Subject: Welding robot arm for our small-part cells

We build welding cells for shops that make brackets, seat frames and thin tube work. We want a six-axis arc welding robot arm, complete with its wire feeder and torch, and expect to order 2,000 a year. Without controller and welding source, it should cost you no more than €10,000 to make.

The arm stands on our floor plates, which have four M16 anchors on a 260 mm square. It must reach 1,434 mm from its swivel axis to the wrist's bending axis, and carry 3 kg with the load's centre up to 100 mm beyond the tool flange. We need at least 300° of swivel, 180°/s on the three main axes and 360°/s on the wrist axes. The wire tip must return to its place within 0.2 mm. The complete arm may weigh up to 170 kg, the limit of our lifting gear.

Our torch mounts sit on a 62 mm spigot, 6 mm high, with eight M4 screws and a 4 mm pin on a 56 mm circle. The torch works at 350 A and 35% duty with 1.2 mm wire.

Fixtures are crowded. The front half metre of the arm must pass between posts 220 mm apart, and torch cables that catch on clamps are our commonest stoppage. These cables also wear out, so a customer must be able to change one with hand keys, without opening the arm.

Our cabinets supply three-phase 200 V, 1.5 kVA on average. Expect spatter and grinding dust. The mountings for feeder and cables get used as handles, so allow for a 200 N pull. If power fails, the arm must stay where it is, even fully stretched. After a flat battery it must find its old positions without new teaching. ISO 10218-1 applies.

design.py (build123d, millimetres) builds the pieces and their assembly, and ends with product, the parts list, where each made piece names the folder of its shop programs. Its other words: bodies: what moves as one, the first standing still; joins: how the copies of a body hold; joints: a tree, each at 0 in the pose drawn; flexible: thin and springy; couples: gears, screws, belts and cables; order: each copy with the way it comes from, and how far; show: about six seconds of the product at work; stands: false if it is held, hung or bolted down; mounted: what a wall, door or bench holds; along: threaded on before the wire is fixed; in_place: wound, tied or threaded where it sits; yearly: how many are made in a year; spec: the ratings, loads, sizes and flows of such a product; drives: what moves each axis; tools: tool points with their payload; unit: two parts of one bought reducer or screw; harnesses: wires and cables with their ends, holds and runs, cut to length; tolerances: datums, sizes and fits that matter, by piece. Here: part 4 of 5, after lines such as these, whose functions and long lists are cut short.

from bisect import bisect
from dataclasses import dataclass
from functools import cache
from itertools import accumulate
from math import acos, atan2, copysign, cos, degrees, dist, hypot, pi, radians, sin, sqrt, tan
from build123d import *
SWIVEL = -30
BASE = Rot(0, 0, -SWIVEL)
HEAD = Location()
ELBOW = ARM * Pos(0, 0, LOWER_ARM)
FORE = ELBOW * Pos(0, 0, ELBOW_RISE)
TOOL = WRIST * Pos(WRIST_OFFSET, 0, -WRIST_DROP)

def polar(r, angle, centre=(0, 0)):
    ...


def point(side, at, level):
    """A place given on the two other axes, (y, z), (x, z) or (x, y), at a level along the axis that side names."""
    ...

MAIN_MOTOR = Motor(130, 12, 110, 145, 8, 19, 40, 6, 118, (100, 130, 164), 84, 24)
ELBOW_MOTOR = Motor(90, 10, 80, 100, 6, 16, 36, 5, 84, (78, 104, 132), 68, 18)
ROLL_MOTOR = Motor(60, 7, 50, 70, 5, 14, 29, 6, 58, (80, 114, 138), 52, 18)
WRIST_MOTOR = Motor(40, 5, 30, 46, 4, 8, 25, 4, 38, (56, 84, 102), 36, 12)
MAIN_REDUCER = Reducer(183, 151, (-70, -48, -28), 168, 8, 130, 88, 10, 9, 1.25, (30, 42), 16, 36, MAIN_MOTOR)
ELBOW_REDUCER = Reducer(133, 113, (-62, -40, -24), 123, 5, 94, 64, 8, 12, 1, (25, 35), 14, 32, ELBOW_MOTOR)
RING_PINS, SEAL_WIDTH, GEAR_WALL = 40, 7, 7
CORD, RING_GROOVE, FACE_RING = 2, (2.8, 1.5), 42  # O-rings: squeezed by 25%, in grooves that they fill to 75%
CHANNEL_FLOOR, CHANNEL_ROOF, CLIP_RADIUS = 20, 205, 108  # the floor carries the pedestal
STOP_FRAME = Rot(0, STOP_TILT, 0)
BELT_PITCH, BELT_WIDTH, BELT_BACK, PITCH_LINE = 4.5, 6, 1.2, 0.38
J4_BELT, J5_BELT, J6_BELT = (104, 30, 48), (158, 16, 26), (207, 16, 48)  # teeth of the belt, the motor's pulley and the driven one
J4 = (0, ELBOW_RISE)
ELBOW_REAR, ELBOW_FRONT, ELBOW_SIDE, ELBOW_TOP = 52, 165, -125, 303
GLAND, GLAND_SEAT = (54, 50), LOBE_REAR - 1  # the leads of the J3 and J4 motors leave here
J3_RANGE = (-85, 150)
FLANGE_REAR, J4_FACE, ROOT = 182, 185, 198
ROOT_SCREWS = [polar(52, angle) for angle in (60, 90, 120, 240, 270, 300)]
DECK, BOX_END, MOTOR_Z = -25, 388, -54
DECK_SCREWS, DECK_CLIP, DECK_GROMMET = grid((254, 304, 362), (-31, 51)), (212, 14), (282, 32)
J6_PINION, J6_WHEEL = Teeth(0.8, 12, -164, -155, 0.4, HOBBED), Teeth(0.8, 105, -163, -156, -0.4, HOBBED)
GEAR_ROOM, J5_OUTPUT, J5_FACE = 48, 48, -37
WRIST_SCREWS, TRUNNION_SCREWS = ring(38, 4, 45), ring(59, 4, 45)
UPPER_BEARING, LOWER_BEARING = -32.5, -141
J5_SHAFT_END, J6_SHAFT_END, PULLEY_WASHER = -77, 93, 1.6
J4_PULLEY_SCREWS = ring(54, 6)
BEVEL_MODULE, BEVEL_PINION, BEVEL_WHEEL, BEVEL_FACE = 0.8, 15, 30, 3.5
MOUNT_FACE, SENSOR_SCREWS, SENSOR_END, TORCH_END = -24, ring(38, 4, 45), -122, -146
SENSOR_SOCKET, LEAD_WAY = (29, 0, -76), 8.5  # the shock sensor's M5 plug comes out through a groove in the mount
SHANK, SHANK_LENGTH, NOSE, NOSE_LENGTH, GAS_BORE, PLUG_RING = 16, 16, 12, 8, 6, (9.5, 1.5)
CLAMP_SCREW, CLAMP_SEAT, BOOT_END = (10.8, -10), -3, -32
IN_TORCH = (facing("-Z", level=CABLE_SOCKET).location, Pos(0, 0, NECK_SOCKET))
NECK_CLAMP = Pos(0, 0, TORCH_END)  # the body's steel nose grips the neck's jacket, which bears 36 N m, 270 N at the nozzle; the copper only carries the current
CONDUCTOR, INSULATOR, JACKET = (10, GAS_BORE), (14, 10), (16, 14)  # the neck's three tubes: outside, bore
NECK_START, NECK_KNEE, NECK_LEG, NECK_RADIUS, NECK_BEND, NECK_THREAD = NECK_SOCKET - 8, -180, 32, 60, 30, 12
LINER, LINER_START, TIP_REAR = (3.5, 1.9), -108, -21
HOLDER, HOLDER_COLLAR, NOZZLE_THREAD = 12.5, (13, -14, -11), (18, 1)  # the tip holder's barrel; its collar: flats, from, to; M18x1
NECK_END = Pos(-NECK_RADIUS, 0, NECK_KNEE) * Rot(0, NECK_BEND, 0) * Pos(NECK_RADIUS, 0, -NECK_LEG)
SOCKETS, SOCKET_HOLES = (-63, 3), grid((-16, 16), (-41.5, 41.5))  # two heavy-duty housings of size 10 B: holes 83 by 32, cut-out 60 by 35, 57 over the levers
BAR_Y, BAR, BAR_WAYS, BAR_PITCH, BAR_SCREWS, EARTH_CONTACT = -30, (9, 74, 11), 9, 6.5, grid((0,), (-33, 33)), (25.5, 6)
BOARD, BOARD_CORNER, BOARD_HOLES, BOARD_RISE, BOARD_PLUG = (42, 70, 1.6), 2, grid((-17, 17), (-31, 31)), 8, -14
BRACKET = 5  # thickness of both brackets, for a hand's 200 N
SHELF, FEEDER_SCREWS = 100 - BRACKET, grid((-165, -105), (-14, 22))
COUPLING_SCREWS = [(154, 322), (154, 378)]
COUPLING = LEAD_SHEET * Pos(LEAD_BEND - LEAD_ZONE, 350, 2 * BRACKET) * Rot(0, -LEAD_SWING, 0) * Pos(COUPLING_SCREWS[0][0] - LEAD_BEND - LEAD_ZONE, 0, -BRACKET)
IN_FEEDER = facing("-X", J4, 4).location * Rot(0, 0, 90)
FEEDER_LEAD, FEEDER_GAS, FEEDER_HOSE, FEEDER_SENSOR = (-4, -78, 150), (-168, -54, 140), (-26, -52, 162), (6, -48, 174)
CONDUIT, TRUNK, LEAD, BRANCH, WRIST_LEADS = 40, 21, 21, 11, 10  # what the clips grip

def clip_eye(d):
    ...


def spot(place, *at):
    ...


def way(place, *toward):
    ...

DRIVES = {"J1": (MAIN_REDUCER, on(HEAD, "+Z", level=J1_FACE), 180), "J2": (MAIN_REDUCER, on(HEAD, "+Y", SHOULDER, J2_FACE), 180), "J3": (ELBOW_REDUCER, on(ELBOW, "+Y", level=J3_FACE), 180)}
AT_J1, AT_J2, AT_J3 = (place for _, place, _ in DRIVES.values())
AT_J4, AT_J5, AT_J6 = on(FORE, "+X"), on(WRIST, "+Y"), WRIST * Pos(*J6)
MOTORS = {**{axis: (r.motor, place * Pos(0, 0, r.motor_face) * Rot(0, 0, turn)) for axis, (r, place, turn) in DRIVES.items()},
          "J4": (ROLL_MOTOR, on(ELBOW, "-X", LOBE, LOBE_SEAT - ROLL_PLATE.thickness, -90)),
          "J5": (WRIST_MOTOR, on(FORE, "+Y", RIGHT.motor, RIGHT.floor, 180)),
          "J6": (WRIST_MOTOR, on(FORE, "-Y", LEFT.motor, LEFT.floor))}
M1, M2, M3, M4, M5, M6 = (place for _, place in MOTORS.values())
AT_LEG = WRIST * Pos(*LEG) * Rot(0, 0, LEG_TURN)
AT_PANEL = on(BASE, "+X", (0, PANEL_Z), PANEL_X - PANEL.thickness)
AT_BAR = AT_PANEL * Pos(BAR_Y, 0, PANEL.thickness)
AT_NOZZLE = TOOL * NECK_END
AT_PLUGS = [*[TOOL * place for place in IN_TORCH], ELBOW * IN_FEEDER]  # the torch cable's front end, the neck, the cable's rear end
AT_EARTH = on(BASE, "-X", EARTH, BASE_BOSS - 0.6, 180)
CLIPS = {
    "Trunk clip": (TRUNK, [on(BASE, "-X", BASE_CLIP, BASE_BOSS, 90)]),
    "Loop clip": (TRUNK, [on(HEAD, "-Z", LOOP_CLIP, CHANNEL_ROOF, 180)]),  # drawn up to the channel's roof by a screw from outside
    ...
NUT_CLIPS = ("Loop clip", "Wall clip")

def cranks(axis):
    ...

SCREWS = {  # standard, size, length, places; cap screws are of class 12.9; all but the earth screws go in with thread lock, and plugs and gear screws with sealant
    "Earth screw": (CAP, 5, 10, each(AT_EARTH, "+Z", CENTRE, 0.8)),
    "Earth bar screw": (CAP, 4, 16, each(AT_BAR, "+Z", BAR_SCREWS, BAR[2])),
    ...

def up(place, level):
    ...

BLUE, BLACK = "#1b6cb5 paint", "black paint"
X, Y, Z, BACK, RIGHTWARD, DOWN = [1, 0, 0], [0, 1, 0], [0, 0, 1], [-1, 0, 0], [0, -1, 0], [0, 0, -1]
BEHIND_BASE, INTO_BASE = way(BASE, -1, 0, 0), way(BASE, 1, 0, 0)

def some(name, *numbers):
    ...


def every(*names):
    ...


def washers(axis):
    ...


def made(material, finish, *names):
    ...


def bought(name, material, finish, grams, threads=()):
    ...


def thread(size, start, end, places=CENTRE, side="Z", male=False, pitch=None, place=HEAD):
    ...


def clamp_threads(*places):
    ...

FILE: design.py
def motor_pieces(kind, m, name, grams):
    return {f"{kind} motor": bought(name, "steel", BLACK, round(0.58 * grams)),
            f"{kind} rotor": bought(name, "steel", "steel", round(0.22 * grams), thread(m.end_screw, -m.reach, 3 * m.end_screw - m.reach)),
            f"{kind} brake": bought(name, "steel", BLACK, round(0.16 * grams)),
            f"{kind} encoder": bought(name, "PA6-GF30", "black plastic", round(0.04 * grams))}


def bearing_pieces(name, size):
    return {f"{name} bearing {part}": {"bought": f"BEARING {size}"} for part in ("inner", "outer")}


def motor_case(kind, n):
    return [f"{kind} {part}-{n}" for part in ("motor", "brake", "encoder")]


def bearing(name, n=1):
    return [f"{name} bearing inner-{n}", f"{name} bearing outer-{n}"]


def clipped(name, *numbers):
    return some(f"{name} clip", *numbers) + some(f"{name} clip screw", *numbers)


def hinge(name, fixed, moves, place, axis, limits=None):
    return {"name": name, "type": "hinge", "on": fixed, "moves": moves, "at": spot(place, 0, 0, 0), "axis": axis, **({"range": limits} if limits else {})}


def put(what, side=None, travel=90):
    return {"put": [what] if isinstance(what, str) else what, **({"from": side, "travel": travel} if side else {})}


def group(name, first, *rest):
    return {"group": name, "steps": [put(first), *rest]}


def opened(ring):
    """An O-ring is stretched over its spigot"""
    return {"put": [ring], "in_place": "opened"}


def fit_clip(name, n):
    side = way(CLIPS[f"{name} clip"][1][n - 1], 0, 0, 1)
    return put(f"{name} clip-{n}", side, 60), put(f"{name} clip screw-{n}", side, 60)


def seats(cuts):
    """The drawing's limits on the bores that are named with their fit."""
    def limits(cut):
        gauged = cut.top + copysign(cut.lead + 1 if cut.lead else cut.depth - 1.5, cut.floor - cut.top)
        return {"at": list(point(cut.side, cut.at[0], gauged)), "d": cut.d, "size": cut.name[-2:], "position": cut.position or (0.1 if cut.d > 100 else 0.05), "ra": 1.6}
    return {"general": "ISO 2768-mK", "features": [limits(cut) for cut in cuts if cut.name[-2:] in ("H7", "H8")]}


def rounds(*fits):
    return {"general": "ISO 2768-fH", "features": [{"at": [d / 2, 0, level], "size": size, "ra": 0.8} for d, level, size in fits]}


# axis: its pieces' name and number, its cranks, the body that carries the motor, the joint's axis, and the cranks' sense
MAIN_AXES = {"J1": ("Main", 1, (1, 2, 3), "head", Z, -1), "J2": ("Main", 2, (4, 5, 6), "head", Y, 1), "J3": ("Elbow", 1, (1, 2, 3), "elbow", RIGHTWARD, -1)}


def reducer_group(axis):
    kind, n, numbers, *_ = MAIN_AXES[axis]
    return group(f"{axis} reducer", [f"{axis} reducer case-1", f"{kind} reducer carrier-{n}", *some(f"{kind} crank gear", *numbers)],
                 opened(f"{kind} O-ring-{n}"), put(f"Carrier O-ring-{axis[1]}", way(DRIVES[axis][1], 0, 0, 1)))


def fit_main_motor(axis):
    kind, n, *_ = MAIN_AXES[axis]
    back, front = way(MOTORS[axis][1], 0, 0, 1), way(MOTORS[axis][1], 0, 0, -1)
    arrive = {"put": ["@J1 motor"], "path": [[0, 0, 108], [-25, 0, 0], [0, 0, 330]]} if axis == "J1" else put(f"@{axis} motor", back, 320)
    return (group(f"{axis} motor", [*motor_case(kind, n), f"{kind} rotor-{n}"], put(f"{kind} input gear-{n}", front), put(f"{kind} gear screw-{n}", front)),
            arrive, put(every(f"{axis} motor screw"), back, 170))


def fit_wrist_motor(axis, n, outside, inside):
    return (group(f"{axis} motor pulley", f"Wrist motor pulley-{n}", put(f"Motor pulley flange-{n}", outside)), group(f"{axis} driven pulley", f"{axis} pulley-1", put(f"{axis} pulley flange-1", inside)),
            group(f"{axis} motor", [*motor_case("Wrist", n), f"Wrist rotor-{n}"], put(f"Wrist motor plate-{n}", outside), put(some("Wrist motor screw", 2 * n - 1, 2 * n), inside, 120),
                  put(f"@{axis} motor pulley", outside), put(f"Pulley washer-{n}", outside), put(f"Pulley screw-{n}", outside)),
            put(f"@{axis} motor", outside, 140), put(some("Wrist plate washer", 2 * n - 1, 2 * n), outside), put(some("Wrist plate screw", 2 * n - 1, 2 * n), outside),
            put(f"@{axis} driven pulley", outside), put(f"Pulley washer-{n + 2}", outside), put(f"Pulley screw-{n + 2}", outside), {"put": [f"{axis} belt-1"], "in_place": "wound"})


MAIN_UNIT = "two-stage cycloidal reducer RV-60N, 100:1, 600 N m, with angular-contact main bearings for 2000 N m"
ELBOW_UNIT = "two-stage cycloidal reducer RV-25N, 100:1, 245 N m, with angular-contact main bearings for 784 N m"
J4_UNIT = "hollow strain wave reducer size 32, 50:1, sealed, with crossed-roller bearing"
J5_UNIT = "flat strain wave reducer size 20, 50:1, 17 N m, peak 39 N m, sealed, with input shaft and crossed-roller bearing"
TORCH_BODY = "torch body, 350 A, with shock sensor and its M5 socket, steel neck clamp, and an insulated brass core with two clamp sockets"
TIP_HOLDER = "tip holder with gas diffuser, M10x1 to M6, with a moulded-on nozzle insulator M18x1"
SIGNAL_SOCKET = "heavy-duty bulkhead socket size 10 B with two levers, 42 crimp contacts of 10 A and leading earth contacts"
POWER_SOCKET = "heavy-duty bulkhead socket size 10 B with two levers, modular, 6 crimp contacts of 40 A, 12 of 10 A, and leading earth contacts for 6 mm2"
PAINTED_SCREWS = ("J2 case screw", "J3 case screw", "J4 case screw", "Box cover screw", "Elbow cover screw", "Right cover screw", "Left cover screw",
                  "Lead bracket screw", "Coupling screw", "Tooling plug", "Grease plug", "Small grease plug")
ROLLER, SUPPORT_BEARING = "crossed-roller bearing RA5008, 50x66x8", "ball bearing 6806-2RS, 30x42x7"

# ---------------------------------------------------------------- wiring
# The controller stands in a cabinet of its own, with the servo drivers, the brake outputs and the stop circuit. Its cables end at the base:
#   200 V three-phase, one driver a motor: J1 and J2 (10.7 A, peak 24 A) on the power socket's six 40 A contacts;
#       J3 (3.8 A, peak 10 A), J4 (2.6 A), J5 and J6 (0.9 A) on its 10 A contacts
#   protective earth: from the leading contacts of both sockets to the earth bar on the panel, and from there to the base and to each motor
#   24 V for the spring-set brakes, which close when the stop circuit cuts it (0.4 A each at most): signal socket, pins 31 to 42
#   5 V and a serial pair for each absolute encoder (0.15 A), under one screen that the driver earths: signal socket, five pins an axis
#   3.6 V from the battery board, 20 uA for each encoder's turn counter
# The welding source feeds the lead coupling: 350 A at 35% duty, 42 V for the feeder's motor, 24 V for its gas valve, the shock sensor's loop, and the gas.
PHASES = {"J1": ("AWG14", 10.7), "J2": ("AWG14", 10.7), "J3": ("AWG20", 3.8), "J4": ("AWG22", 2.6), "J5": ("AWG24", 0.9), "J6": ("AWG24", 0.9)}  # wire, and the motor's rated amps
# J1 to J4 stand in the open and have sealed plugs. The wrist motors lie in a sealed room. Their like plugs can't be swapped: the shorter lead of each pair reaches only its own motor.
PLUGS = {"J1": ("M23 6", "M12 8"), "J2": ("M23 6", "M12 8"), "J3": ("M17 6", "M12 8"), "J4": ("M17 6", "M12 8"),
         "J5": ("Micro-Fit 2x3", "Micro-Fit 2x4"), "J6": ("Micro-Fit 2x3", "Micro-Fit 2x4")}
ANGLED = {"J1": RIGHTWARD, "J2": DOWN, "J3": Z, "J4": RIGHTWARD}
MOTOR_COPIES = dict(zip(MOTORS, zip(("Main", "Main", "Elbow", "Roll", "Wrist", "Wrist"), (1, 2, 1, 1, 1, 2))))
WRIST_AXES = ("J5", "J6")
LOOP_RADIUS = CLIP_RADIUS + clip_eye(TRUNK)[0]
WELD_AMPS = round(350 * sqrt(0.35))  # heats as much as 350 A at 35% duty
WELD_CABLE = "70 mm2 flex silicone black"  # rubber welding cable H01N2-D


def end(copy, by, place, at, out, **more):
    return {"on": copy, "by": by, "at": spot(place, *at), "out": way(place, *out), **more}


def clip_holds(name, *numbers):
    """Each clip is closed round the laid bundle, and then screwed down."""
    d, places = CLIPS[f"{name} clip"]
    return {f"{name} {n}": {"by": f"{name} clip-{n}", "at": spot(places[n - 1], *clip_eye(d)), "along": way(places[n - 1], *Y), "after": f"{name} clip screw-{n}"} for n in numbers}


def breakout(place, at, along):
    return {"at": spot(place, *at), "along": way(place, *along)}


def led(place, *points):
    return [spot(place, *p) for p in points]


def round_j1(*points):
    return [spot(HEAD, *polar(LOOP_RADIUS, bearing), z) for bearing, z in points]


def round_j4(*points):
    return [spot(FORE, x, *polar(r, bearing)) for x, r, bearing in points]


def motor_ends(*axes):
    ends = {}
    for axis in axes:
        (m, place), (kind, n) = MOTORS[axis], MOTOR_COPIES[axis]
        more = {"exit": ANGLED[axis], "keyed": "by the coding of its insert"} if axis in ANGLED else {"row": Z, "keyed": "by the length of its lead and a marked sleeve"}
        for what, plug, mouth in zip(("motor", "encoder"), PLUGS[axis], m.mouths):
            ends[f"{axis} {what}"] = end(f"{kind} {what}-{n}", plug, place, mouth, X, fitted_in_place=True, **more, **({"after": "Loop clip screw-1"} if axis == "J1" else {}))
    return ends


def wrist_plugs(sense, other=None):
    """The two pairs that part the wrist's harness from the arm's, behind the elbow cover."""
    return {name: {"on": "Elbow housing-1", "by": plug, "at": spot(ELBOW, *at), "out": [0, sense, 0], "row": X, "fitted_in_place": True, **({"mates": f"{other}.{name}"} if other else {})}
            for name, plug, at in (("wrist power", "Mini-Fit 2x6", (124, -112, 235)), ("wrist signal", "Micro-Fit 2x7", (96, -112, 235)))}


def contacts(name, first, count):
    return [f"{name}.{first + k}" for k in range(count)]


def at_base(axis):
    """An axis's contacts: U, V, W, earth and brake; the encoder's supply, data and screen; its battery."""
    k = list(MOTORS).index(axis)
    return ([*(contacts("main power", 3 * k + 1, 3) if k < 2 else contacts("power", 3 * k - 5, 3)), f"earth bar.{1 + k}", *contacts("signal", 31 + 2 * k, 2)],
            contacts("signal", 5 * k + 1, 5), contacts("battery", 2 * k + 1, 2))


def at_elbow(axis):
    k = WRIST_AXES.index(axis)
    return contacts("wrist power", 6 * k + 1, 6), contacts("wrist signal", 7 * k + 1, 5), contacts("wrist signal", 7 * k + 6, 2)


def at_motor(axis):
    return contacts(f"{axis} motor", 1, 6), [f"{axis} encoder.{pin}" for pin in (1, 2, 5, 6, 8)], contacts(f"{axis} encoder", 3, 2)


def motor_leads(mm2, d, *legs):
    """Wires, and encoder cables of that core size and diameter, for legs of (axis, contacts from, contacts to)."""
    wires, cables = [], []
    for axis, start, stop in legs:
        (size, amps), (power, encoder, battery) = PHASES[axis], [list(zip(a, b)) for a, b in zip(start(axis), stop(axis))]
        nets = [(f"{axis} U", f"{size} flex red", amps), (f"{axis} V", f"{size} flex white", amps), (f"{axis} W", f"{size} flex blue", amps), ("PE", f"{size} flex green-yellow", 0),
                (f"{axis} brake+", "AWG24 flex orange", 0.4), (f"{axis} brake-", "AWG24 flex black", 0.4), ("BAT", "AWG26 flex orange", 0.001), ("GND", "AWG26 flex white", 0.001)]
        cores = [("+5V", "red", 0.15), ("0V", "black", 0.15), (f"{axis} data+", "blue", 0.02), (f"{axis} data-", "white", 0.02), ("screen", "bare", 0)]
        wires += [[net, *pins, wire, load] for (net, wire, load), pins in zip(nets, power + battery)]
        cables.append({"kind": f"4x{mm2} screened twisted robot cable", "d": d, **dict(zip(("from", "to"), (pin.split(".")[0] for pin in encoder[0]))),
                       "cores": [[net, *(pin.split(".")[1] for pin in pins), colour, load] for (net, colour, load), pins in zip(cores, encoder)]})
    return {"wires": wires, "cables": cables}


HARNESSES = [
    # Laid while the connector panel and all covers are off.
    {"name": "Motors", "after": "Motor lead gland-1",
     "ends": {**{name: end(f"{socket} socket-1", f"heavy-duty {count}", AT_PANEL, at, Z, drawn=insert, amps=amps, mm2=mm2, fitted_in_place=True, keyed="coding pins")
                 for name, socket, insert, count, at, amps, mm2 in (("signal", "Panel", "Socket insert-1", 42, (SOCKETS[0], 0, 0), 10, 2.5),
                                                                    ("main power", "Power", "Power insert-1", 6, (SOCKETS[1], -10, 0), 40, 6),
                                                                    ("power", "Power", "Power insert-1", 12, (SOCKETS[1], 14, 0), 10, 2.5))},
              **{name: end(insert, "ferrule", AT_PANEL, (y, *EARTH_CONTACT), Z) for name, insert, y in zip(("signal earth", "power earth"), ("Socket insert-1", "Power insert-1"), SOCKETS)},
              "earth bar": end("Earth bar-1", "ferrule", AT_BAR, (0, 0, BAR[2]), Z, row=Z, pitch=BAR_PITCH),
              "battery": {"board": "Battery board-1", "ref": "J1"},
              "earth": end("Earth screw-1", "ring M5", AT_EARTH, (0, 0, 0), X, row=BEHIND_BASE, after="Earth screw-1"),
              **motor_ends(*ANGLED), **wrist_plugs(-1)},
     "holds": {**clip_holds("Trunk", 1), **clip_holds("Loop", 1), **clip_holds("Conduit", 1, 2, 3, 4), **clip_holds("Branch", 1), **clip_holds("Wall", 1),
               "panel": breakout(BASE, (-172, -62, 42), (1, 0.25, -0.15)), "box": breakout(HEAD, (-46, -126, 246), (-0.3, -0.2, 1)), "mouth": breakout(HEAD, (-14, -151, 297), X),
               "dome": breakout(HEAD, (-96, -66, 266), (-1, 0.6, 0)), "column": breakout(HEAD, (40, 126, 320), (0.2, 0.1, 1)),
               "elbow": breakout(ELBOW, (119, -154, 166), (0, 0.1, 1)), "rear": breakout(ELBOW, (30, 48, 95), (-0.2, 0, 1)), "web": breakout(ELBOW, (-70, 106, 112), DOWN)},
     "runs": [["signal", 90, "panel"], ["main power", 120, "panel"], ["power", 125, "panel"], ["battery", 180, *led(BASE, (-205, 30, 95), (-205, -25, 85)), "panel"], ["earth", 85, "panel"],
              ["signal earth", 95, "panel"], ["power earth", 120, "panel"], ["earth bar", 80, "panel"],
              {"via": ["panel", 93, "Trunk 1"], "cover": "tape"},
              {"via": ["Trunk 1", 680, *round_j1((170, 34), (135, 34), (90, 42), (56, 112), (90, 182), (140, 191)), "Loop 1"], "cover": "sleeve"},
              {"via": ["Loop 1", 204, *round_j1((205, 192), (228, 192)), [-40, -116, 214], "box"], "cover": "tape"},
              ["box", 88, [-50, -142, 282], "mouth"],
              {"via": ["mouth", 74.5, "Conduit 1", 345, [130, -150, 325], [165, -150, 420], [154, -147, 510], "Conduit 2", 369, "Conduit 3",
                       300, *led(ELBOW, (0, -138, -50), (25, -143, 30), (68, -147, 86)), "Conduit 4"], "cover": "sleeve 38"},
              {"via": ["Conduit 4", 50.5, "elbow"], "cover": "braid"},
              {"via": ["box", 102, [-68, -116, 270], [-78, -92, 270], "dome"], "cover": "braid"},
              *[{"via": via, "cover": "sleeve"} for via in (
                  ["dome", 100, [-128, -66, 245], "J1 motor"], ["dome", 120, [-124, -56, 292], [-95, -58, 305], "J1 encoder"],
                  ["dome", 222, [-132, -20, 258], [-112, 42, 232], "Branch 1", 176, [5, 120, 238], "column"], ["column", 124, "J2 motor"], ["column", 142, "J2 encoder"],
                  ["elbow", 160, *led(ELBOW, (104, -140, 202), (100, -104, 200)), "Wall 1", 330, *led(ELBOW, (130, -80, 98), (135, -30, 85), (138, 25, 55), (110, *GLAND), (70, *GLAND)), "rear"],
                  ["rear", 110, "J4 motor"], ["rear", 120, "J4 encoder"], ["rear", 170, spot(ELBOW, -30, 58, 150), "web"], ["web", 108, "J3 motor"], ["web", 118, "J3 encoder"])],
              ["elbow", 84, "wrist power"], ["elbow", 92, "wrist signal"]],
     **motor_leads(0.14, 4.4, *[(axis, at_base, at_elbow if axis in WRIST_AXES else at_motor) for axis in MOTORS])},
    # One coaxial cable made for twisting: its copper lies round the gas tube and the wire's liner, and is crimped into a power pin at each end.
    # The shock sensor's two cores leave its jacket before each pin, and end in plugs of their own. Its layers are listed side by side
    {"name": "Torch cable",
     "ends": {"feeder": end("Wire feeder-1", "mould", AT_PLUGS[2], (0, 0, BOOT_END), DOWN, drawn="Power pin-2"),
              "torch": end("Torch core-1", "mould", AT_PLUGS[0], (0, 0, BOOT_END), DOWN, drawn="Power pin-1"),
              "sensor input": end("Wire feeder-1", "M5 3", ELBOW, FEEDER_SENSOR, Z), "sensor": end("Shock sensor-1", "M5 3", TOOL, SENSOR_SOCKET, Z)},
     "holds": {"rear boot": breakout(ELBOW, (41, *J4), X), "front boot": breakout(TOOL, (0, 0, -14), DOWN)},
     "runs": [{"via": ["feeder", 5, "rear boot", 829, *led(FORE, (100, 0, 6), (200, 0, 7), (400, -4, 10), (560, -2, 14), (650, -4, 0), (668, -1, -90)), "front boot", 6, "torch"], "cover": "sleeve"},
              {"via": ["rear boot", 85, *led(ELBOW, (36, -22, 212), (18, -42, 220)), "sensor input"], "cover": "shrink"},
              {"via": ["front boot", 65, *led(TOOL, (16, 0, -17), (28, 0, -24)), "sensor"], "cover": "shrink"}],
     "wires": [["weld", "feeder.1", "torch.1", "60 mm2 flex silicone black", WELD_AMPS],
               ["shock", "sensor input.1", "sensor.1", "AWG26 flex silicone white", 0.02], ["shock return", "sensor input.3", "sensor.3", "AWG26 flex silicone grey", 0.02]],
     "cables": [{"kind": "black PTFE hose 6x4", "d": 6, "from": "feeder", "to": "torch"}, {"kind": "black PTFE hose 4x2, the wire's liner", "d": 4, "from": "feeder", "to": "torch"}]},
    # J4 winds and unwinds a coil of one and a half turns, which lies loosely round the torch cable, so that these wires mostly bend: they twist by 170 degrees a metre.
    # The motor cover with its grommet and gasket is threaded on before the housings are fitted.
    {"name": "Wrist", "after": "J6 belt-1",
     "ends": {**motor_ends(*WRIST_AXES), **wrist_plugs(1, "Motors")},
     "holds": {**clip_holds("Wrist", 1, 2), "plugs": breakout(ELBOW, (78, -50, 240), (-0.65, 1, 0.15)),
               "deck": breakout(FORE, (*DECK_GROMMET, DECK - 4), DOWN)},
     "runs": [["wrist power", 76, "plugs"], ["wrist signal", 59, "plugs"],
              {"via": ["plugs", 54.5, "Wrist 1", 530, *round_j4((60, 48, 45), (62, 50, -20), (65, 50, -90), (69, 50, -160), (73, 49, -230), (78, 46, -300), (80, 39, -360), (84, 30, -410),
                                                           (112, 14, -450), (180, 14, -450)), "Wrist 2", 110, spot(FORE, 258, 18, 7), "deck"], "cover": "sleeve"},
              ["deck", 64, "J5 motor"], ["deck", 44, "J5 encoder"], ["deck", 48, "J6 motor"], ["deck", 96, "J6 encoder"]],
     **motor_leads(0.08, 3.4, *[(axis, at_elbow, at_motor) for axis in WRIST_AXES])},
    {"name": "Welding lead", "after": "Coupling screw-2",
     "ends": {"coupling": end("Lead coupling-1", "mould", COUPLING, (-28, 0, 36), BACK), "feeder": end("Wire feeder-1", "mould", ELBOW, FEEDER_LEAD, RIGHTWARD)},
     "holds": clip_holds("Lead", 1, 2),
     "runs": [{"via": ["coupling", 440, [45, -240, 362], [130, -215, 460], [164, -204, 570], "Lead 1", 208, "Lead 2"], "cover": "sleeve"},
              {"via": ["Lead 2", 480, *led(ELBOW, (-8, -208, -120), (-16, -208, -20), (-10, -194, 80), (-4, -150, 140)), "feeder"], "cover": "grey spiral"}],
     "wires": [["weld", "coupling.1", "feeder.1", WELD_CABLE, WELD_AMPS]],
     "cables": [{"kind": "6x0.75 robot cable", "d": 7.6, "from": "coupling", "to": "feeder",
                 "cores": [[net, str(pin + 2), str(pin + 2), colour, amps] for pin, (net, colour, amps) in enumerate(
                     [("feed+", "red", 4), ("feed-", "blue", 4), ("valve+", "brown", 0.3), ("valve-", "black", 0.3), ("shock", "white", 0.02), ("shock return", "grey", 0.02)])]},
                {"kind": "black PU hose 6x4", "d": 6, "from": "coupling", "to": "feeder"}]},
    {"name": "Feeder gas hose",
     "ends": {"valve": end("Wire feeder-1", "fitting", ELBOW, FEEDER_GAS, BACK), "box": end("Wire feeder-1", "fitting", ELBOW, FEEDER_HOSE, BACK)},
     "holds": {"tape": {"by": "tape", "on": "Wire feeder-1", **breakout(ELBOW, (-146, -58, 166.2), X)}},
     "runs": [["valve", 375, *led(ELBOW, (-235, -62, 130), (-280, -70, 172), (-262, -72, 222), (-214, -70, 224), (-184, -64, 180)), "tape", 122, "box"]],
     "cables": [{"kind": "red PU hose 8x5", "d": 8, "from": "valve", "to": "box"}]},
    {"name": "Gas supply",
     "ends": {"coupling": end("Lead coupling-1", "fitting", COUPLING, (62, 0, 36), X), "bottle": {"by": "open", "body": "head", "at": [110, -360, 110], "out": [-1, 0, 0.2]}},
     "runs": [["coupling", 400, [-100, -392, 310], [-76, -378, 215], [0, -364, 145], "bottle"]],
     "cables": [{"kind": "red rubber hose 12x6", "d": 12, "from": "coupling", "to": "bottle"}]},
    {"name": "Welding supply",
     "ends": {"coupling": end("Lead coupling-1", "lead", COUPLING, (8, -31, 36), RIGHTWARD), "source": {"by": "open", "body": "head", "at": [-40, -326, 70], "out": Z}},
     "runs": [{"via": ["coupling", 252, "source"], "cover": "sleeve"}],
     "wires": [["weld", "source.1", "coupling.1", WELD_CABLE, WELD_AMPS]],
     "cables": [{"kind": "6x0.75 robot cable", "d": 7.6, "from": "source", "to": "coupling", "amps": 4}]},
]
HARNESSES[0]["wires"] += [["PE", f"{terminal}.1", f"earth bar.{pin}", f"{size} flex green-yellow"] for terminal, pin, size in (("earth", 7, "AWG12"), ("signal earth", 8, "AWG14"), ("power earth", 9, "AWG12"))]

product = {
    "name": "Six-axis arc welding robot arm",
    "yearly": 2000,
    "pieces": {
        **made("ductile iron", BLUE, "Base", "Turning head"),
        **made("aluminium A356", BLUE, "Lower arm", "Elbow housing", "Forearm", "Wrist body", "Elbow cover", "Right belt cover", "Left belt cover"),
        **made("steel DC01", BLUE, "Cable box cover", "Elbow rear cover", "Motor cover", "Front lid"),
        **made("mild steel S235", BLUE, "Connector panel", "Battery plate", "Feeder bracket", "Lead bracket"),
        **made("mild steel S235", "zinc steel", "J4 motor plate", "Wrist motor plate", "J6 clamp ring"),
        **made("steel DC01", "zinc steel", "Motor pulley flange", "J5 pulley flange", "J6 pulley flange"),
        **made("structural steel S355", "zinc steel", "J3 carrier ring"),
        **made("case-hardening steel 16MnCr5", "steel", "Main input gear", "Elbow input gear"),
        **made("alloy steel 42CrMo4", "steel", "J6 input shaft", "J6 pinion shaft", "J6 ring gear"),
        **made("structural steel S355", "blackened steel", "J1 stop pin", "J3 stop pin"),
        **made("PET", "white plastic", "Floor liner", "Wall liner"),
        **made("foam", "black rubber", "Motor cover gasket", "Front lid gasket"),  # closed-cell CR
        **made("steel C45", "steel", "J6 cartridge"),
        **made("steel C45", "blackened steel", "J1 motor plate", "Trunnion", "Bearing spacer", "J6 cable sleeve"),
        **made("steel C45", "nickel", "Tool flange"),
        **made("aluminium 6061-T6", "aluminium", "J4 motor pulley", "Wrist motor pulley", "J4 pulley", "J5 pulley", "J6 pulley", "Support housing", "J6 bearing housing"),
        **made("acetal (POM)", "black plastic", "Guide tube", "Coil guard"),
        **made("phenolic laminate", "black plastic", "Torch mount"),
        "Torch neck": {**made("copper", "copper", "Torch neck")["Torch neck"], "threads": thread(CONDUCTOR[0], -NECK_THREAD, 0, male=True, pitch=1, place=NECK_END)},
        **made("brass C360", "brass", "Neck foot"),
        **made("stainless steel 304", "blackened steel", "Neck jacket"),
        **made("FR4", "green plastic", "Battery board"),
        # A bought unit has the material of its case and its whole mass; a motor is one unit in four parts
        # The three large motors are wound for 4,000 rpm: at the 3,670 of full speed their back voltage is 172 V
        **motor_pieces("Main", MAIN_MOTOR, "AC servo motor 200 V 1300 W, 8.3 N m, up to 4000 rpm, with 24 V brake 10 N m and absolute encoder", 7000),
        **motor_pieces("Elbow", ELBOW_MOTOR, "AC servo motor 200 V 450 W, 2.9 N m, up to 4000 rpm, with 24 V brake 4.5 N m and absolute encoder", 3200),
        **motor_pieces("Roll", ROLL_MOTOR, "AC servo motor 200 V 400 W, 1.27 N m, up to 6000 rpm, with 24 V brake 1.27 N m and absolute encoder", 1800),
        **motor_pieces("Wrist", WRIST_MOTOR, "AC servo motor 200 V 100 W, 0.32 N m, up to 6000 rpm, with 24 V brake 0.32 N m and absolute encoder", 700),
        "J1 reducer case": bought(MAIN_UNIT, "steel", "blackened steel", 3300),
        "J2 reducer case": bought(MAIN_UNIT, "steel", "blackened steel", 3300, thread(8, *MAIN_REDUCER.levels[1:], MAIN_REDUCER.case_holes)),
        "Main reducer carrier": bought(MAIN_UNIT, "steel", "steel", 4850, thread(10, 0, -18, MAIN_REDUCER.carrier_holes)),
        "Main crank gear": bought(MAIN_UNIT, "case-hardening steel 16MnCr5", "steel", 250),
        "J3 reducer case": bought(ELBOW_UNIT, "steel", "blackened steel", 1400, thread(5, *ELBOW_REDUCER.levels[1:], ELBOW_REDUCER.case_holes)),
        "Elbow reducer carrier": bought(ELBOW_UNIT, "steel", "steel", 1920, thread(8, 0, -18, ELBOW_REDUCER.carrier_holes)),
        "Elbow crank gear": bought(ELBOW_UNIT, "case-hardening steel 16MnCr5", "steel", 160),
        "J4 reducer case": bought(J4_UNIT, "steel", BLUE, 1500),
        "J4 reducer output": bought(J4_UNIT, "steel", BLUE, 1000, thread(6, J4_FACE, 174.6, ROOT_SCREWS)),
        "J4 wave generator": bought(J4_UNIT, "steel", "steel", 500, thread(3, 130, 137, J4_PULLEY_SCREWS)),
        "J5 reducer case": bought(J5_UNIT, "steel", "blackened steel", 205),
        "J5 reducer output": bought(J5_UNIT, "steel", "steel", 300, thread(5, J5_FACE, -46, WRIST_SCREWS)),
        "J5 wave generator": bought(J5_UNIT, "steel", "steel", 145, thread(4, J5_SHAFT_END, -66)),
        "Bevel pinion": bought("hardened bevel gear of a lapped pair, module 0.8, 15 teeth, bore 5 with a cross hole", "steel", "blackened steel", 7),
        "Bevel wheel": bought("hardened bevel gear of a lapped pair, module 0.8, 30 teeth, bore 8 with a keyway", "steel", "blackened steel", 17),
        "Bevel pin": {"bought": "ISO2338 2x10"}, "Bevel key": bought("parallel key DIN 6885 A 2x2x8", "steel", "steel", 0.24),
        "Bevel shim": bought("shim ring 8.1x10.4, 0.1 to 0.9 thick", "steel", "steel", 0.13), "Bevel washer": bought("thick washer DIN 7349 M4", "steel", "zinc steel", 1),
        "Cartridge circlip": {**bought("circlip DIN 472 19x1", "spring steel", "blackened steel", 0.8), "flexible": True},
        **{f"{axis} belt": bought(f"toothed belt S4.5M, 4.5 mm pitch, {BELT_WIDTH} mm wide, {belt[0]} teeth", "rubber CR", "black rubber", round(belt[0] / 10))
           for axis, belt in (("J4", J4_BELT), ("J5", J5_BELT), ("J6", J6_BELT))},
        **bearing_pieces("Input", 688), **bearing_pieces("Upper", 698), **bearing_pieces("Lower", 6801),
        "Support bearing inner": bought(SUPPORT_BEARING, "steel", "steel", 9), "Support bearing outer": bought(SUPPORT_BEARING, "steel", "steel", 17),
        "J6 bearing inner": bought(ROLLER, "steel", "steel", 42), "J6 bearing outer": bought(ROLLER, "steel", "steel", 38),
        "Main O-ring": {"bought": "ORING 148x2"}, "Elbow O-ring": {"bought": "ORING 110x2"}, "Carrier O-ring": {"bought": f"ORING {FACE_RING}x{CORD}"},
        "Main oil seal": bought("radial shaft seal 30x42x7", "rubber NBR", "black rubber", 9),
        "Elbow oil seal": bought("radial shaft seal 25x35x7", "rubber NBR", "black rubber", 7),
        "J6 oil seal": bought("radial shaft seal 62x74x6", "rubber NBR", "black rubber", 14),
        "Sleeve oil seal": bought("radial shaft seal 35x47x7", "rubber NBR", "black rubber", 10),
        "Gear room cap": bought("rubber-covered end cap 48x4", "rubber NBR", BLUE, 9), "Shaft bore cap": bought("rubber-covered end cap 28x7", "rubber NBR", BLUE, 5),
        "Belt window cap": bought("rubber-covered end cap 32x7", "rubber NBR", BLUE, 6),
        "J1 stop sleeve": bought("polyurethane bush 22x28x10, 90 Shore A", "TPU", "black rubber", 3),
        "Stop buffer": bought("polyurethane buffer 40x40, 90 Shore A, with steel stud M8", "steel", BLUE, 85, thread(8, 0, -10, male=True)),  # bonded to a steel plate and stud
        "Torch cable grommet": bought("grommet for a 36 hole, bore 30", "rubber EPDM", "black rubber", 4),
        "Motor lead grommet": bought("grommet for an 18 hole, bore 10", "silicone", "black rubber", 2),
        "Inlet bush": bought("insulating grommet for a 28 hole, bore 18", "rubber EPDM", "black rubber", 5),
        "Motor lead gland": bought("cable gland M20x1.5", "PA6", "black plastic", 10, thread(20, 0, -9, male=True)),
        **{name: bought(f"rubber-lined P-clip DIN 3016, {d} mm", "steel", "zinc steel", d) for name, (d, _) in CLIPS.items() if name not in NUT_CLIPS},
        **{name: bought(f"rubber-lined P-clip, {CLIPS[name][0]} mm, with a weld nut M5", "steel", "zinc steel", CLIPS[name][0] + 1, thread(5, 2, 6.7)) for name in NUT_CLIPS},
        "Panel socket": bought(SIGNAL_SOCKET, "aluminium A380", "grey paint", 130), "Socket insert": bought(SIGNAL_SOCKET, "PC", "grey plastic", 45),
        "Power socket": bought(POWER_SOCKET, "aluminium A380", "grey paint", 130), "Power insert": bought(POWER_SOCKET, "PC", "grey plastic", 55),
        "Earth bar": bought("brass earth bar, 9 screw terminals for 0.25 to 6 mm2", "brass C360", "brass", 55),
        "Board spacer": bought("hexagon spacer M3x8, male and female", "steel", "zinc steel", 2, thread(3, 0, -3, male=True) + thread(3, BOARD_RISE, 2)),
        "Wire feeder": bought("four-roll wire feeder 42 V with gas valve, M5 sensor socket and insulating foot", "aluminium A380", BLACK, 4600,
                              thread(6, SHELF + BRACKET, SHELF + BRACKET + 14, FEEDER_SCREWS) + clamp_threads(IN_FEEDER)),
        "Lead coupling": bought("insulated junction for welding current, feeder control and gas", "PA6-GF30", "#b9ad94 plastic", 450, thread(6, 0, 16, [(0, z - 350) for _, z in COUPLING_SCREWS])),
        "Shock sensor": bought(TORCH_BODY, "aluminium 6061-T6", "steel", 300, thread(4, MOUNT_FACE, MOUNT_FACE - 10, SENSOR_SCREWS)),
        "Neck holder": bought(TORCH_BODY, "steel", "blackened steel", 115, clamp_threads(NECK_CLAMP)),
        "Torch insulation": bought(TORCH_BODY, "PPS-GF40", "black plastic", 30), "Torch core": bought(TORCH_BODY, "brass C360", "brass", 275, clamp_threads(*IN_TORCH)),
        "Power pin": bought("power pin 16 mm of the coaxial torch cable, 350 A, with its boot", "brass C360", "black rubber", 45),
        "Plug O-ring": {"bought": "ORING {}x{}".format(*PLUG_RING)},
        "Neck insulator": bought("glass-braid silicone sleeve 14x10, 250 C", "silicone", "white plastic", 10),
        "Tip holder": bought(TIP_HOLDER, "brass C360", "brass", 15, thread(CONDUCTOR[0], -2, -NECK_THREAD, pitch=1) + thread(6, -28, -19)),

        "Nozzle insulator": bought(TIP_HOLDER, "PPS-GF40", "black plastic", 4, thread(NOZZLE_THREAD[0], -3, -16, male=True, pitch=NOZZLE_THREAD[1])),
        "Contact tip": bought("contact tip M6 for 1.2 mm wire", "copper", "copper", 12, thread(6, -28, TIP_REAR, male=True)),
        "Gas nozzle": bought("screw-on gas nozzle M18x1, bore 13", "copper", "nickel", 50, thread(NOZZLE_THREAD[0], -3, -19, pitch=NOZZLE_THREAD[1])),
        "Neck liner": {**bought("neck liner 3.5x1.9, a close coil of 0.8 steel wire", "steel", "steel", 6), "flexible": True},
        "Clip nut": {"bought": "ISO4032 M5"}, "Guard screw": {"bought": "TAPPING 2.9x9.5"},
        "J2 case washer": {"bought": "ISO7089 M8", "finish": BLUE}, "J3 case washer": {"bought": "ISO7089 M5", "finish": BLUE},
        "J4 plate washer": {"bought": "ISO7089 M4"}, "Wrist plate washer": {"bought": "ISO7089 M4"},
        "Tool pin": {"bought": "ISO2338 4x10"},
        "Pulley washer": bought("thick washer DIN 7349 M4", "steel", "zinc steel", 1), "J4 shaft washer": bought("thick washer DIN 7349 M6", "steel", "zinc steel", 5),
        "Earth lock washer": bought("serrated lock washer DIN 6798 A M5", "steel", "zinc steel", 0.3),
        "Pulley key": bought("parallel key DIN 6885 A 2x2x6", "steel", "steel", 0.17),
        **{name: {"bought": f"{standard} M{size}x{length}", **({"finish": BLUE} if name in PAINTED_SCREWS else {})} for name, (standard, size, length, _) in SCREWS.items()},
    },
    "bodies": {
        "base": ["Base-1"],
        "head": ["Turning head-1", "J1 motor plate-1", "Cable box cover-1", "Lead bracket-1", "Lead coupling-1", *some("Main reducer carrier", 1, 2), *some("Main oil seal", 1, 2),
                 *some("Carrier O-ring", 1, 2), "Grease plug-2", "Small grease plug-1", "Blanking plug-1", *some("Stop buffer", 1, 2),
                 *motor_case("Main", 1), *motor_case("Main", 2), *clipped("Loop", 1), *clipped("Conduit", 1), *clipped("Branch", 1),
                 *every("J1 carrier screw", "J1 plate screw", "J1 motor screw", "J2 carrier screw", "J2 motor screw", "Box cover screw", "Lead bracket screw", "Coupling screw")],
        "lower arm": ["Lower arm-1", "J2 reducer case-1", "J3 reducer case-1", "Main O-ring-2", "Elbow O-ring-1", "J3 stop pin-1", *some("Grease plug", 3, 4, 5, 6),
                      *clipped("Conduit", 2, 3), *clipped("Lead", 1, 2), *washers("J2"), *washers("J3"), *every("J2 case screw", "J3 case screw")],
        "elbow": ["Elbow housing-1", "Elbow cover-1", "Elbow rear cover-1", "Elbow reducer carrier-1", "Elbow oil seal-1", "J4 motor plate-1", "J4 belt-1", "J4 reducer case-1",
                  "J3 carrier ring-1", "Belt window cap-1", "Motor lead gland-1", "Inlet bush-1", "Power pin-2", "Plug O-ring-3", "Plug clamp screw-3",
                  "Torch cable grommet-1", "Feeder bracket-1", "Wire feeder-1", "Carrier O-ring-3", "Clip nut-1", *some("Tooling plug", 7, 8), *some("J4 plate washer", 1, 2, 3),
                  *motor_case("Elbow", 1), *motor_case("Roll", 1), *clipped("Conduit", 4), *clipped("Wrist", 1), *clipped("Wall", 1),
                  *every("J3 carrier screw", "J3 motor screw", "J4 case screw", "J4 motor screw", "J4 plate screw", "Rear cover screw", "Elbow cover screw", "Feeder bracket screw", "Feeder screw")],
        "forearm": ["Forearm-1", "J4 reducer output-1", "Guide tube-1", "Right belt cover-1", "Left belt cover-1", "Motor cover-1", "J5 belt-1", "J6 belt-1", "J5 reducer case-1",
                    "Support housing-1", "Support bearing outer-1", *motor_case("Wrist", 1), *motor_case("Wrist", 2), *some("Wrist motor plate", 1, 2), *clipped("Wrist", 2),
                    "Coil guard-1", *some("Guard screw", 1, 2), "Motor lead grommet-1", "Motor cover gasket-1", "Front lid-1", "Front lid gasket-1", *some("Tooling plug", *range(1, 7)),
                    *some("Wrist plate washer", 1, 2, 3, 4),
                    *every("Forearm screw", "J5 case screw", "Wrist motor screw", "Wrist plate screw", "Support screw", "Right cover screw", "Left cover screw", "Motor cover screw", "Front lid screw")],
        "wrist": ["Wrist body-1", "J5 reducer output-1", "Gear room cap-1", "Shaft bore cap-1", "Trunnion-1", "Support bearing inner-1", *some("Input bearing outer", 1, 2),
                  "Upper bearing outer-1", "Lower bearing outer-1", "J6 bearing housing-1", "J6 bearing outer-1", "J6 clamp ring-1", "J6 oil seal-1", "Sleeve oil seal-1", *some("Small grease plug", 2, 3, 4, 5),
                  "J6 cartridge-1", "Cartridge circlip-1", *every("Wrist screw", "Trunnion screw", "Cartridge lock screw", "Clamp ring screw", "J6 housing screw")],
        "flange": ["Tool flange-1", "J6 ring gear-1", "J6 cable sleeve-1", "J6 bearing inner-1", "Tool pin-1", "Torch mount-1", "Shock sensor-1", "Torch neck-1", "Tip holder-1", "Contact tip-1", "Gas nozzle-1",
                   "Torch insulation-1", "Neck holder-1", "Torch core-1", "Power pin-1", "Neck foot-1", "Neck insulator-1", "Neck jacket-1", "Neck liner-1", "Nozzle insulator-1",
                   *some("Plug O-ring", 1, 2), *some("Plug clamp screw", 1, 2, 4), *every("Ring gear screw", "Sensor screw", "Torch screw")],
        **{f"{axis} rotor": [f"{kind} rotor-{n}", f"{kind} input gear-{n}", f"{kind} gear screw-{n}"] for axis, (kind, n, *_) in MAIN_AXES.items()},
        **{f"{axis} crank {k}": [f"{kind} crank gear-{k}"] for axis, (kind, _, numbers, *_) in MAIN_AXES.items() for k in numbers},
        "J4 rotor": ["Roll rotor-1", "J4 motor pulley-1", "J4 shaft washer-1", "J4 shaft screw-1"],
        "J4 input": ["J4 wave generator-1", "J4 pulley-1", *every("J4 pulley screw")],
        "J5 rotor": ["Wrist rotor-1", "Wrist motor pulley-1", "Motor pulley flange-1", "Pulley washer-1", "Pulley screw-1"],
        "J5 input": ["J5 wave generator-1", "J5 pulley-1", "J5 pulley flange-1", "Pulley washer-3", "Pulley screw-3"],
        "J6 rotor": ["Wrist rotor-2", "Wrist motor pulley-2", "Motor pulley flange-2", "Pulley washer-2", "Pulley screw-2"],
        "J6 input": ["J6 input shaft-1", "Bevel pinion-1", "Bevel pin-1", "Bevel shim-1", "Bearing spacer-1", "Pulley key-1", "J6 pulley-1", "J6 pulley flange-1", "Pulley washer-4", "Pulley screw-4",
                     *some("Input bearing inner", 1, 2)],
        "J6 pinion": ["J6 pinion shaft-1", "Bevel wheel-1", "Bevel key-1", "Bevel washer-1", "Bevel screw-1", "Bevel shim-2", "Bearing spacer-2", "Upper bearing inner-1", "Lower bearing inner-1"],
    },
    "joins": [
        ["Main oil seal-1", "J1 motor plate-1", "press"], ["Main oil seal-2", "Turning head-1", "press"], ["Elbow oil seal-1", "Elbow housing-1", "press"],
        ["J6 oil seal-1", "J6 bearing housing-1", "press"], ["Gear room cap-1", "Wrist body-1", "press"], ["Shaft bore cap-1", "Wrist body-1", "press"],
        ["Support bearing inner-1", "Trunnion-1", "press"], ["Belt window cap-1", "Elbow housing-1", "press"],
        ["Input bearing outer-1", "Trunnion-1", "press"], ["Input bearing outer-2", "Trunnion-1", "press"],
        ["Bevel pinion-1", "J6 input shaft-1", "press"], ["Bevel pin-1", "J6 input shaft-1", "press"], ["Lower bearing inner-1", "J6 pinion shaft-1", "press"],
        ["Sleeve oil seal-1", "Wrist body-1", "press"], ["J6 cable sleeve-1", "J6 ring gear-1", "press"],
        ["J1 stop pin-1", "Base-1", "glue"], ["J3 stop pin-1", "Lower arm-1", "glue"], ["J1 stop sleeve-1", "J1 stop pin-1", "press"],  # the pins are set in a medium retaining compound
        ["Floor liner-1", "Base-1", "glue"], ["Wall liner-1", "Base-1", "glue"],  # an elastic bond, on primer
        ["Power pin-1", "Torch core-1", "clamp"], ["Neck foot-1", "Torch core-1", "clamp"], ["Power pin-2", "Wire feeder-1", "clamp"],
        ["Neck jacket-1", "Neck holder-1", "clamp"], ["Neck foot-1", "Torch neck-1", "braze"],  # with silver filler, under gas
        *[[f"Wrist motor pulley-{n}", f"Motor pulley flange-{n}", "stake"] for n in (1, 2)], *[[f"{axis} pulley-1", f"{axis} pulley flange-1", "stake"] for axis in WRIST_AXES],
        ["Tool pin-1", "Tool flange-1", "press"],  # m6 in H7 is tapped in, and the torch mount traps it
    ],
    "joints": [
        hinge("J1", "base", "head", AT_J1, Z, [-170 - SWIVEL, 170 - SWIVEL]),
        hinge("J2", "head", "lower arm", AT_J2, Y, [-90, 155]),
        hinge("J3", "lower arm", "elbow", AT_J3, RIGHTWARD, list(J3_RANGE)),
        hinge("J4", "elbow", "forearm", up(AT_J4, ELBOW_FRONT), X, [-150, 150]),
        hinge("J5", "forearm", "wrist", AT_J5, RIGHTWARD, [-45, 180]),
        hinge("J6", "wrist", "flange", up(AT_J6, -174), Z, [-200, 200]),
        *[hinge(f"{axis} rotor", body, f"{axis} rotor", MOTORS[axis][1], line) for axis, (_, _, _, body, line, _) in MAIN_AXES.items()],
        *[hinge(f"{axis} crank {k}", body, f"{axis} crank {k}", up(place, -40), line) for axis, (_, _, numbers, body, line, _) in MAIN_AXES.items() for k, place in zip(numbers, cranks(axis))],
        hinge("J4 input", "elbow", "J4 input", up(AT_J4, 140), X), hinge("J4 rotor", "elbow", "J4 rotor", M4, X),
        hinge("J5 input", "forearm", "J5 input", up(AT_J5, -62), RIGHTWARD), hinge("J5 rotor", "forearm", "J5 rotor", M5, RIGHTWARD),
        hinge("J6 pinion", "wrist", "J6 pinion", up(AT_LEG, UPPER_BEARING), Z), hinge("J6 input", "wrist", "J6 input", up(AT_J5, 70), Y), hinge("J6 rotor", "forearm", "J6 rotor", M6, Y),
    ],
    "couples": [
        *[{"follows": f"{axis} crank {numbers[0]}", "drive": axis, "ratio": sense * RING_PINS, "unit": True,
           "between": [f"{kind} crank gear-{numbers[0]}", f"{axis} reducer case-1" if sense > 0 else f"{kind} reducer carrier-{n}"]} for axis, (kind, n, numbers, _, _, sense) in MAIN_AXES.items()],
        *[{"follows": f"{axis} rotor", "drive": f"{axis} crank {numbers[0]}", "ratio": -MAIN_REDUCER.planet.count / MAIN_REDUCER.sun.count,
           "between": [f"{kind} input gear-{n}", f"{kind} crank gear-{numbers[0]}"]} for axis, (kind, n, numbers, *_) in MAIN_AXES.items()],
        *[{"follows": f"{axis} crank {k}", "drive": f"{axis} rotor", "ratio": -MAIN_REDUCER.sun.count / MAIN_REDUCER.planet.count,
           "between": [f"{kind} crank gear-{k}", f"{kind} input gear-{n}"]} for axis, (kind, n, numbers, *_) in MAIN_AXES.items() for k in numbers[1:]],
        {"follows": "J4 input", "drive": "J4", "ratio": -50, "between": ["J4 wave generator-1", "J4 reducer output-1"], "unit": True},
        {"follows": "J4 rotor", "drive": "J4 input", "between": ["J4 motor pulley-1", "J4 pulley-1"], "belt": "J4 belt-1"},
        {"follows": "J5 input", "drive": "J5", "ratio": -50, "between": ["J5 wave generator-1", "J5 reducer output-1"], "unit": True},
        {"follows": "J5 rotor", "drive": "J5 input", "between": ["Wrist motor pulley-1", "J5 pulley-1"], "belt": "J5 belt-1"},
        {"follows": "J6 pinion", "drive": "J6", "ratio": -J6_WHEEL.count / J6_PINION.count, "between": ["J6 pinion shaft-1", "J6 ring gear-1"]},
        {"follows": "J6 input", "drive": "J6 pinion", "ratio": BEVEL_WHEEL / BEVEL_PINION, "between": ["Bevel pinion-1", "Bevel wheel-1"]},
        {"follows": "J6 rotor", "drive": "J6 input", "between": ["Wrist motor pulley-2", "J6 pulley-1"], "belt": "J6 belt-1"},
    ],
    "drives": [  # ratios 100, 100, 100, 80, 81.25 and 52.5: at full speed the three large motors run at 3,700 rpm at most, the small ones at 5,600
        {"joint": "J1", "by": ["Main motor-1", "Main rotor-1"], "rated": 600, "peak": 1500, "speed": 220, "brake": True},
        {"joint": "J2", "by": ["Main motor-2", "Main rotor-2"], "rated": 600, "peak": 1500, "speed": 200, "brake": True},
        {"joint": "J3", "by": ["Elbow motor-1", "Elbow rotor-1"], "rated": 230, "peak": 612, "speed": 220, "brake": True},
        {"joint": "J4", "by": ["Roll motor-1", "Roll rotor-1"], "rated": 32, "peak": 96, "speed": 410, "brake": True},
        {"joint": "J5", "by": ["Wrist motor-1", "Wrist rotor-1"], "rated": 16, "peak": 34, "speed": 410, "brake": True},
        {"joint": "J6", "by": ["Wrist motor-2", "Wrist rotor-2"], "rated": 6, "peak": 15, "speed": 610, "brake": True, "with": "J5"},
    ],
    "tools": [{"on": "Tool flange-1", "at": spot(TOOL, 0, 0, 0), "payload_kg": 3}],
    "harnesses": HARNESSES,
    # The belts are endless: each is laid round its pulleys as the driven one goes on, and then tensioned by the motor's plate
    # The J4 belt is hung on its motor's pulley through the open front and the belt window; the J4 unit's pulley then enters it by its open end.
    # Pilots and flanges of the wrist's gear rooms are set in liquid gasket, which is no piece
    "order": [
        group("base", "Base-1", put("Grease plug-1", way(BASE, *RIGHTWARD)), put("J1 stop pin-1", Z, 120), put("J1 stop sleeve-1", Z), put("Floor liner-1", Z, 140), put("Wall liner-1", Z, 140)),
        put("@base"),
        reducer_group("J1"), put("@J1 reducer", Z, 120), put(every("J1 case screw"), Z, 120),
        group("motor plate", "J1 motor plate-1", put("Small grease plug-1", Y), put("Grease plug-2", Z)),
        group("head", "Turning head-1", put("@motor plate", DOWN), put(every("J1 plate screw"), DOWN), put("Main oil seal-1", Z, 250), put("Main oil seal-2", Y, 150),
              put("Stop buffer-1", Z), put("Stop buffer-2", way(STOP_FRAME, *Z)), put("Blanking plug-1", X)),
        put("@head", Z), put(every("J1 carrier screw"), Z, 250), *fit_main_motor("J1"),
        reducer_group("J2"), put("@J2 reducer", RIGHTWARD, 220), put(every("J2 carrier screw"), Y, 170),
        group("lower arm", "Lower arm-1", put(some("Grease plug", 3, 4, 5, 6), RIGHTWARD), put("J3 stop pin-1", Y)),
        put("@lower arm", RIGHTWARD, 160), put(washers("J2"), RIGHTWARD), put(every("J2 case screw"), RIGHTWARD, 150), *fit_main_motor("J2"),
        reducer_group("J3"), put("@J3 reducer", Y), put(washers("J3"), RIGHTWARD), put(every("J3 case screw"), RIGHTWARD, 120),
        put("Elbow housing-1", Y, 150), put("Elbow oil seal-1", Y), put("J3 carrier ring-1", Y), put(every("J3 carrier screw"), Y), *fit_main_motor("J3"), put(some("Tooling plug", 7, 8), X),
        group("J4 motor", [*motor_case("Roll", 1), "Roll rotor-1"], put("J4 motor plate-1", X), put(every("J4 motor screw"), BACK, 160),
              put("J4 motor pulley-1", X), put("J4 shaft washer-1", X), put("J4 shaft screw-1", X)),
        put("@J4 motor", BACK, 220), put(some("J4 plate washer", 1, 2, 3), BACK, 160), put(every("J4 plate screw"), BACK, 160), {"put": ["J4 belt-1"], "in_place": "wound"},
        group("J4 unit", ["J4 reducer case-1", "J4 reducer output-1", "J4 wave generator-1"], put("J4 pulley-1", BACK), put(every("J4 pulley screw"), BACK)),
        put("@J4 unit", X), put(every("J4 case screw"), X), put("Belt window cap-1", Y), put("Motor lead gland-1", BACK, 20),
        {"put": ["Loop clip-1"], "path": [[0, 0, -115], way(BASE, -220, 0, 0)]}, put("Loop clip screw-1", Z, 60),
        {"put": ["Trunk clip-1"], "path": [way(BASE, -20, 0, 0), way(BASE, -160, 0, 25)]}, put("Trunk clip screw-1", BEHIND_BASE, 180),
        put("Earth lock washer-1", BEHIND_BASE, 180), put("Earth screw-1", BEHIND_BASE, 180),
        *fit_clip("Branch", 1), *[step for n in (1, 2, 3, 4) for step in fit_clip("Conduit", n)],
        {"put": ["Wall clip-1"], "path": [[0, 4, 0], [-25, 0, 50], [0, -80, 0]]}, put("Wall clip screw-1", RIGHTWARD),
        put("Guide tube-1", X, 110), put("Forearm-1", X), put(every("Forearm screw"), X, 30), put("Coil guard-1", BACK), put(some("Guard screw", 1, 2), BACK),
        put(some("Tooling plug", 1, 2, 3), RIGHTWARD), put(some("Tooling plug", 4, 5, 6), Y),
        group("pinion shaft", "J6 pinion shaft-1", put(bearing("Lower"), Z, 150)),
        group("cartridge", "J6 cartridge-1", put(bearing("Upper"), Z), put("Cartridge circlip-1", Z), put("@pinion shaft", DOWN, 170), put("Bearing spacer-2", Z), put("Bevel shim-2", Z),
              put("Bevel key-1", way(AT_LEG, *X)), put("Bevel wheel-1", Z), put("Bevel washer-1", Z), put("Bevel screw-1", Z)),
        group("J6 unit", "J6 bearing housing-1", put(bearing("J6"), Z), put("J6 clamp ring-1", Z), put(every("Clamp ring screw"), Z), put("J6 oil seal-1", DOWN),
              put("Tool flange-1", DOWN), put("J6 ring gear-1", Z), put(every("Ring gear screw"), Z), put("J6 cable sleeve-1", Z), put("Tool pin-1", DOWN)),
        group("wrist", "Wrist body-1", put("@cartridge", Z, 230), put("Cartridge lock screw-1", Y), put("Sleeve oil seal-1", DOWN),
              put("@J6 unit", DOWN), put(every("J6 housing screw"), DOWN), *[put(f"Small grease plug-{n}", side) for n, side in enumerate((Y, RIGHTWARD, X, BACK), 2)]),
        put("@wrist", X, 140), put(["J5 reducer case-1", "J5 reducer output-1", "J5 wave generator-1"], RIGHTWARD), put(every("J5 case screw"), RIGHTWARD),
        put(every("Wrist screw"), Y, 140), {"put": ["Gear room cap-1"], "path": [[0, -12, 0], [0, 0, 100]]}, put("Shaft bore cap-1", Z),
        group("input shaft", "J6 input shaft-1", put("Bevel pinion-1", RIGHTWARD), put("Bevel pin-1", Z), put("Bevel shim-1", Y)),
        group("trunnion", "Trunnion-1", put(bearing("Input", 1), RIGHTWARD), put("@input shaft", RIGHTWARD), put("Bearing spacer-1", Y), put(bearing("Input", 2), Y), put("Pulley key-1", X)),
        put("@trunnion", Y), put(every("Trunnion screw"), Y), put(bearing("Support"), Y), put("Support housing-1", Y), put(every("Support screw"), Y),
        *fit_wrist_motor("J5", 1, RIGHTWARD, Y), *fit_wrist_motor("J6", 2, Y, RIGHTWARD),
        group("rear cover", "Elbow rear cover-1", put("Torch cable grommet-1", BACK), *fit_clip("Wrist", 1), put("Clip nut-1", BACK)),
        put("@rear cover", BACK, 140), put(every("Rear cover screw"), BACK),
        group("panel", "Connector panel-1", put(["Panel socket-1", "Socket insert-1"], BEHIND_BASE), put(["Power socket-1", "Power insert-1"], BEHIND_BASE), put(every("Socket screw"), BEHIND_BASE),
              put("Earth bar-1", INTO_BASE), put(every("Earth bar screw"), INTO_BASE)),
        put("@panel", BEHIND_BASE), put(every("Panel screw"), BEHIND_BASE),
        group("battery", "Battery plate-1", put(some("Board spacer", 1, 2, 3, 4), INTO_BASE), put("Battery board-1", INTO_BASE), put(every("Board screw"), INTO_BASE)),
        put("@battery", BEHIND_BASE), put(every("Battery plate screw"), BEHIND_BASE),
        put("Cable box cover-1", RIGHTWARD), put(every("Box cover screw"), RIGHTWARD), put("Elbow cover-1", RIGHTWARD), put(every("Elbow cover screw"), RIGHTWARD),
        put("Motor cover gasket-1", Z, 140), group("motor cover", "Motor cover-1", put("Motor lead grommet-1", Z)), put("@motor cover", Z, 140), put(every("Motor cover screw"), Z), *fit_clip("Wrist", 2),
        *[{"put": [part], "path": [[20, 0, 0], [0, 0, -90]]} for part in ("Front lid gasket-1", "Front lid-1")], put(every("Front lid screw"), X, 40),
        put("Right belt cover-1", RIGHTWARD), put(every("Right cover screw"), RIGHTWARD), put("Left belt cover-1", Y), put(every("Left cover screw"), Y),
        group("feeder", "Feeder bracket-1", put("Inlet bush-1", BACK), {"put": ["Wire feeder-1"], "path": [[0, 0, 1], [60, 0, 0], [0, 0, 220]]}, put(every("Feeder screw"), DOWN, 120)),
        put("@feeder", BACK, 160), put(every("Feeder bracket screw"), BACK, 260),
        put("Lead bracket-1", RIGHTWARD), put(every("Lead bracket screw"), RIGHTWARD), put("Lead coupling-1", way(COUPLING, 0, 0, 1), 20), put(every("Coupling screw"), way(COUPLING, 0, 0, -1)),
        *fit_clip("Lead", 1), *fit_clip("Lead", 2),
        group("neck", "Torch neck-1", put("Neck foot-1", Z), {"put": ["Neck insulator-1"], "along": "Torch neck-1"}, {"put": ["Neck jacket-1"], "along": "Neck insulator-1"}, opened("Plug O-ring-2")),
        group("torch", "Torch mount-1", put(["Shock sensor-1", "Torch insulation-1", "Torch core-1", "Neck holder-1"], DOWN), put(every("Sensor screw"), Z), put("@neck", DOWN),
              put(some("Plug clamp screw", 2, 4), way(AT_PLUGS[1], *RIGHTWARD)), {"put": ["Neck liner-1"], "in_place": "threaded"},
              *[put(part, way(AT_NOZZLE, *DOWN)) for part in (["Tip holder-1", "Nozzle insulator-1"], "Contact tip-1", "Gas nozzle-1")]),
        put("@torch", DOWN), *[put(screw, DOWN, 45) for screw in every("Torch screw")],
        # The torch cable is pushed down the wrist into the torch body, and clamped from outside, below the flange.
        group("front pin", "Power pin-1", opened("Plug O-ring-1")), put("@front pin", Z, 330), put("Plug clamp screw-1", way(AT_PLUGS[0], *RIGHTWARD)),
        group("rear pin", "Power pin-2", opened("Plug O-ring-3")), {"put": ["@rear pin"], "path": [[56, 0, 0], [0, 0, 7], [260, 0, 0], [0, 0, 150]]},
        put("Plug clamp screw-3", way(AT_PLUGS[2], *RIGHTWARD)),
    ],
    "show": [
        {"move": {"J1": -24, "J2": 32, "J3": -8, "J4": 28, "J5": 46, "J6": -70}, "seconds": 1.3},
        {"move": {"J1": 0, "J2": 26, "J3": -19, "J4": 0, "J5": 52, "J6": 0}, "seconds": 1.2, "steady": True},
        {"move": {"J1": 24, "J2": 32, "J3": -8, "J4": -28, "J5": 46, "J6": 70}, "seconds": 1.2, "steady": True},
        {"move": {"J1": 70, "J2": -15, "J3": 20, "J4": 60, "J5": 115, "J6": 150}, "seconds": 1.3},
        {"move": {"J1": 0, "J2": 0, "J3": 0, "J4": 0, "J5": 0, "J6": 0}, "seconds": 1.2},
    ],
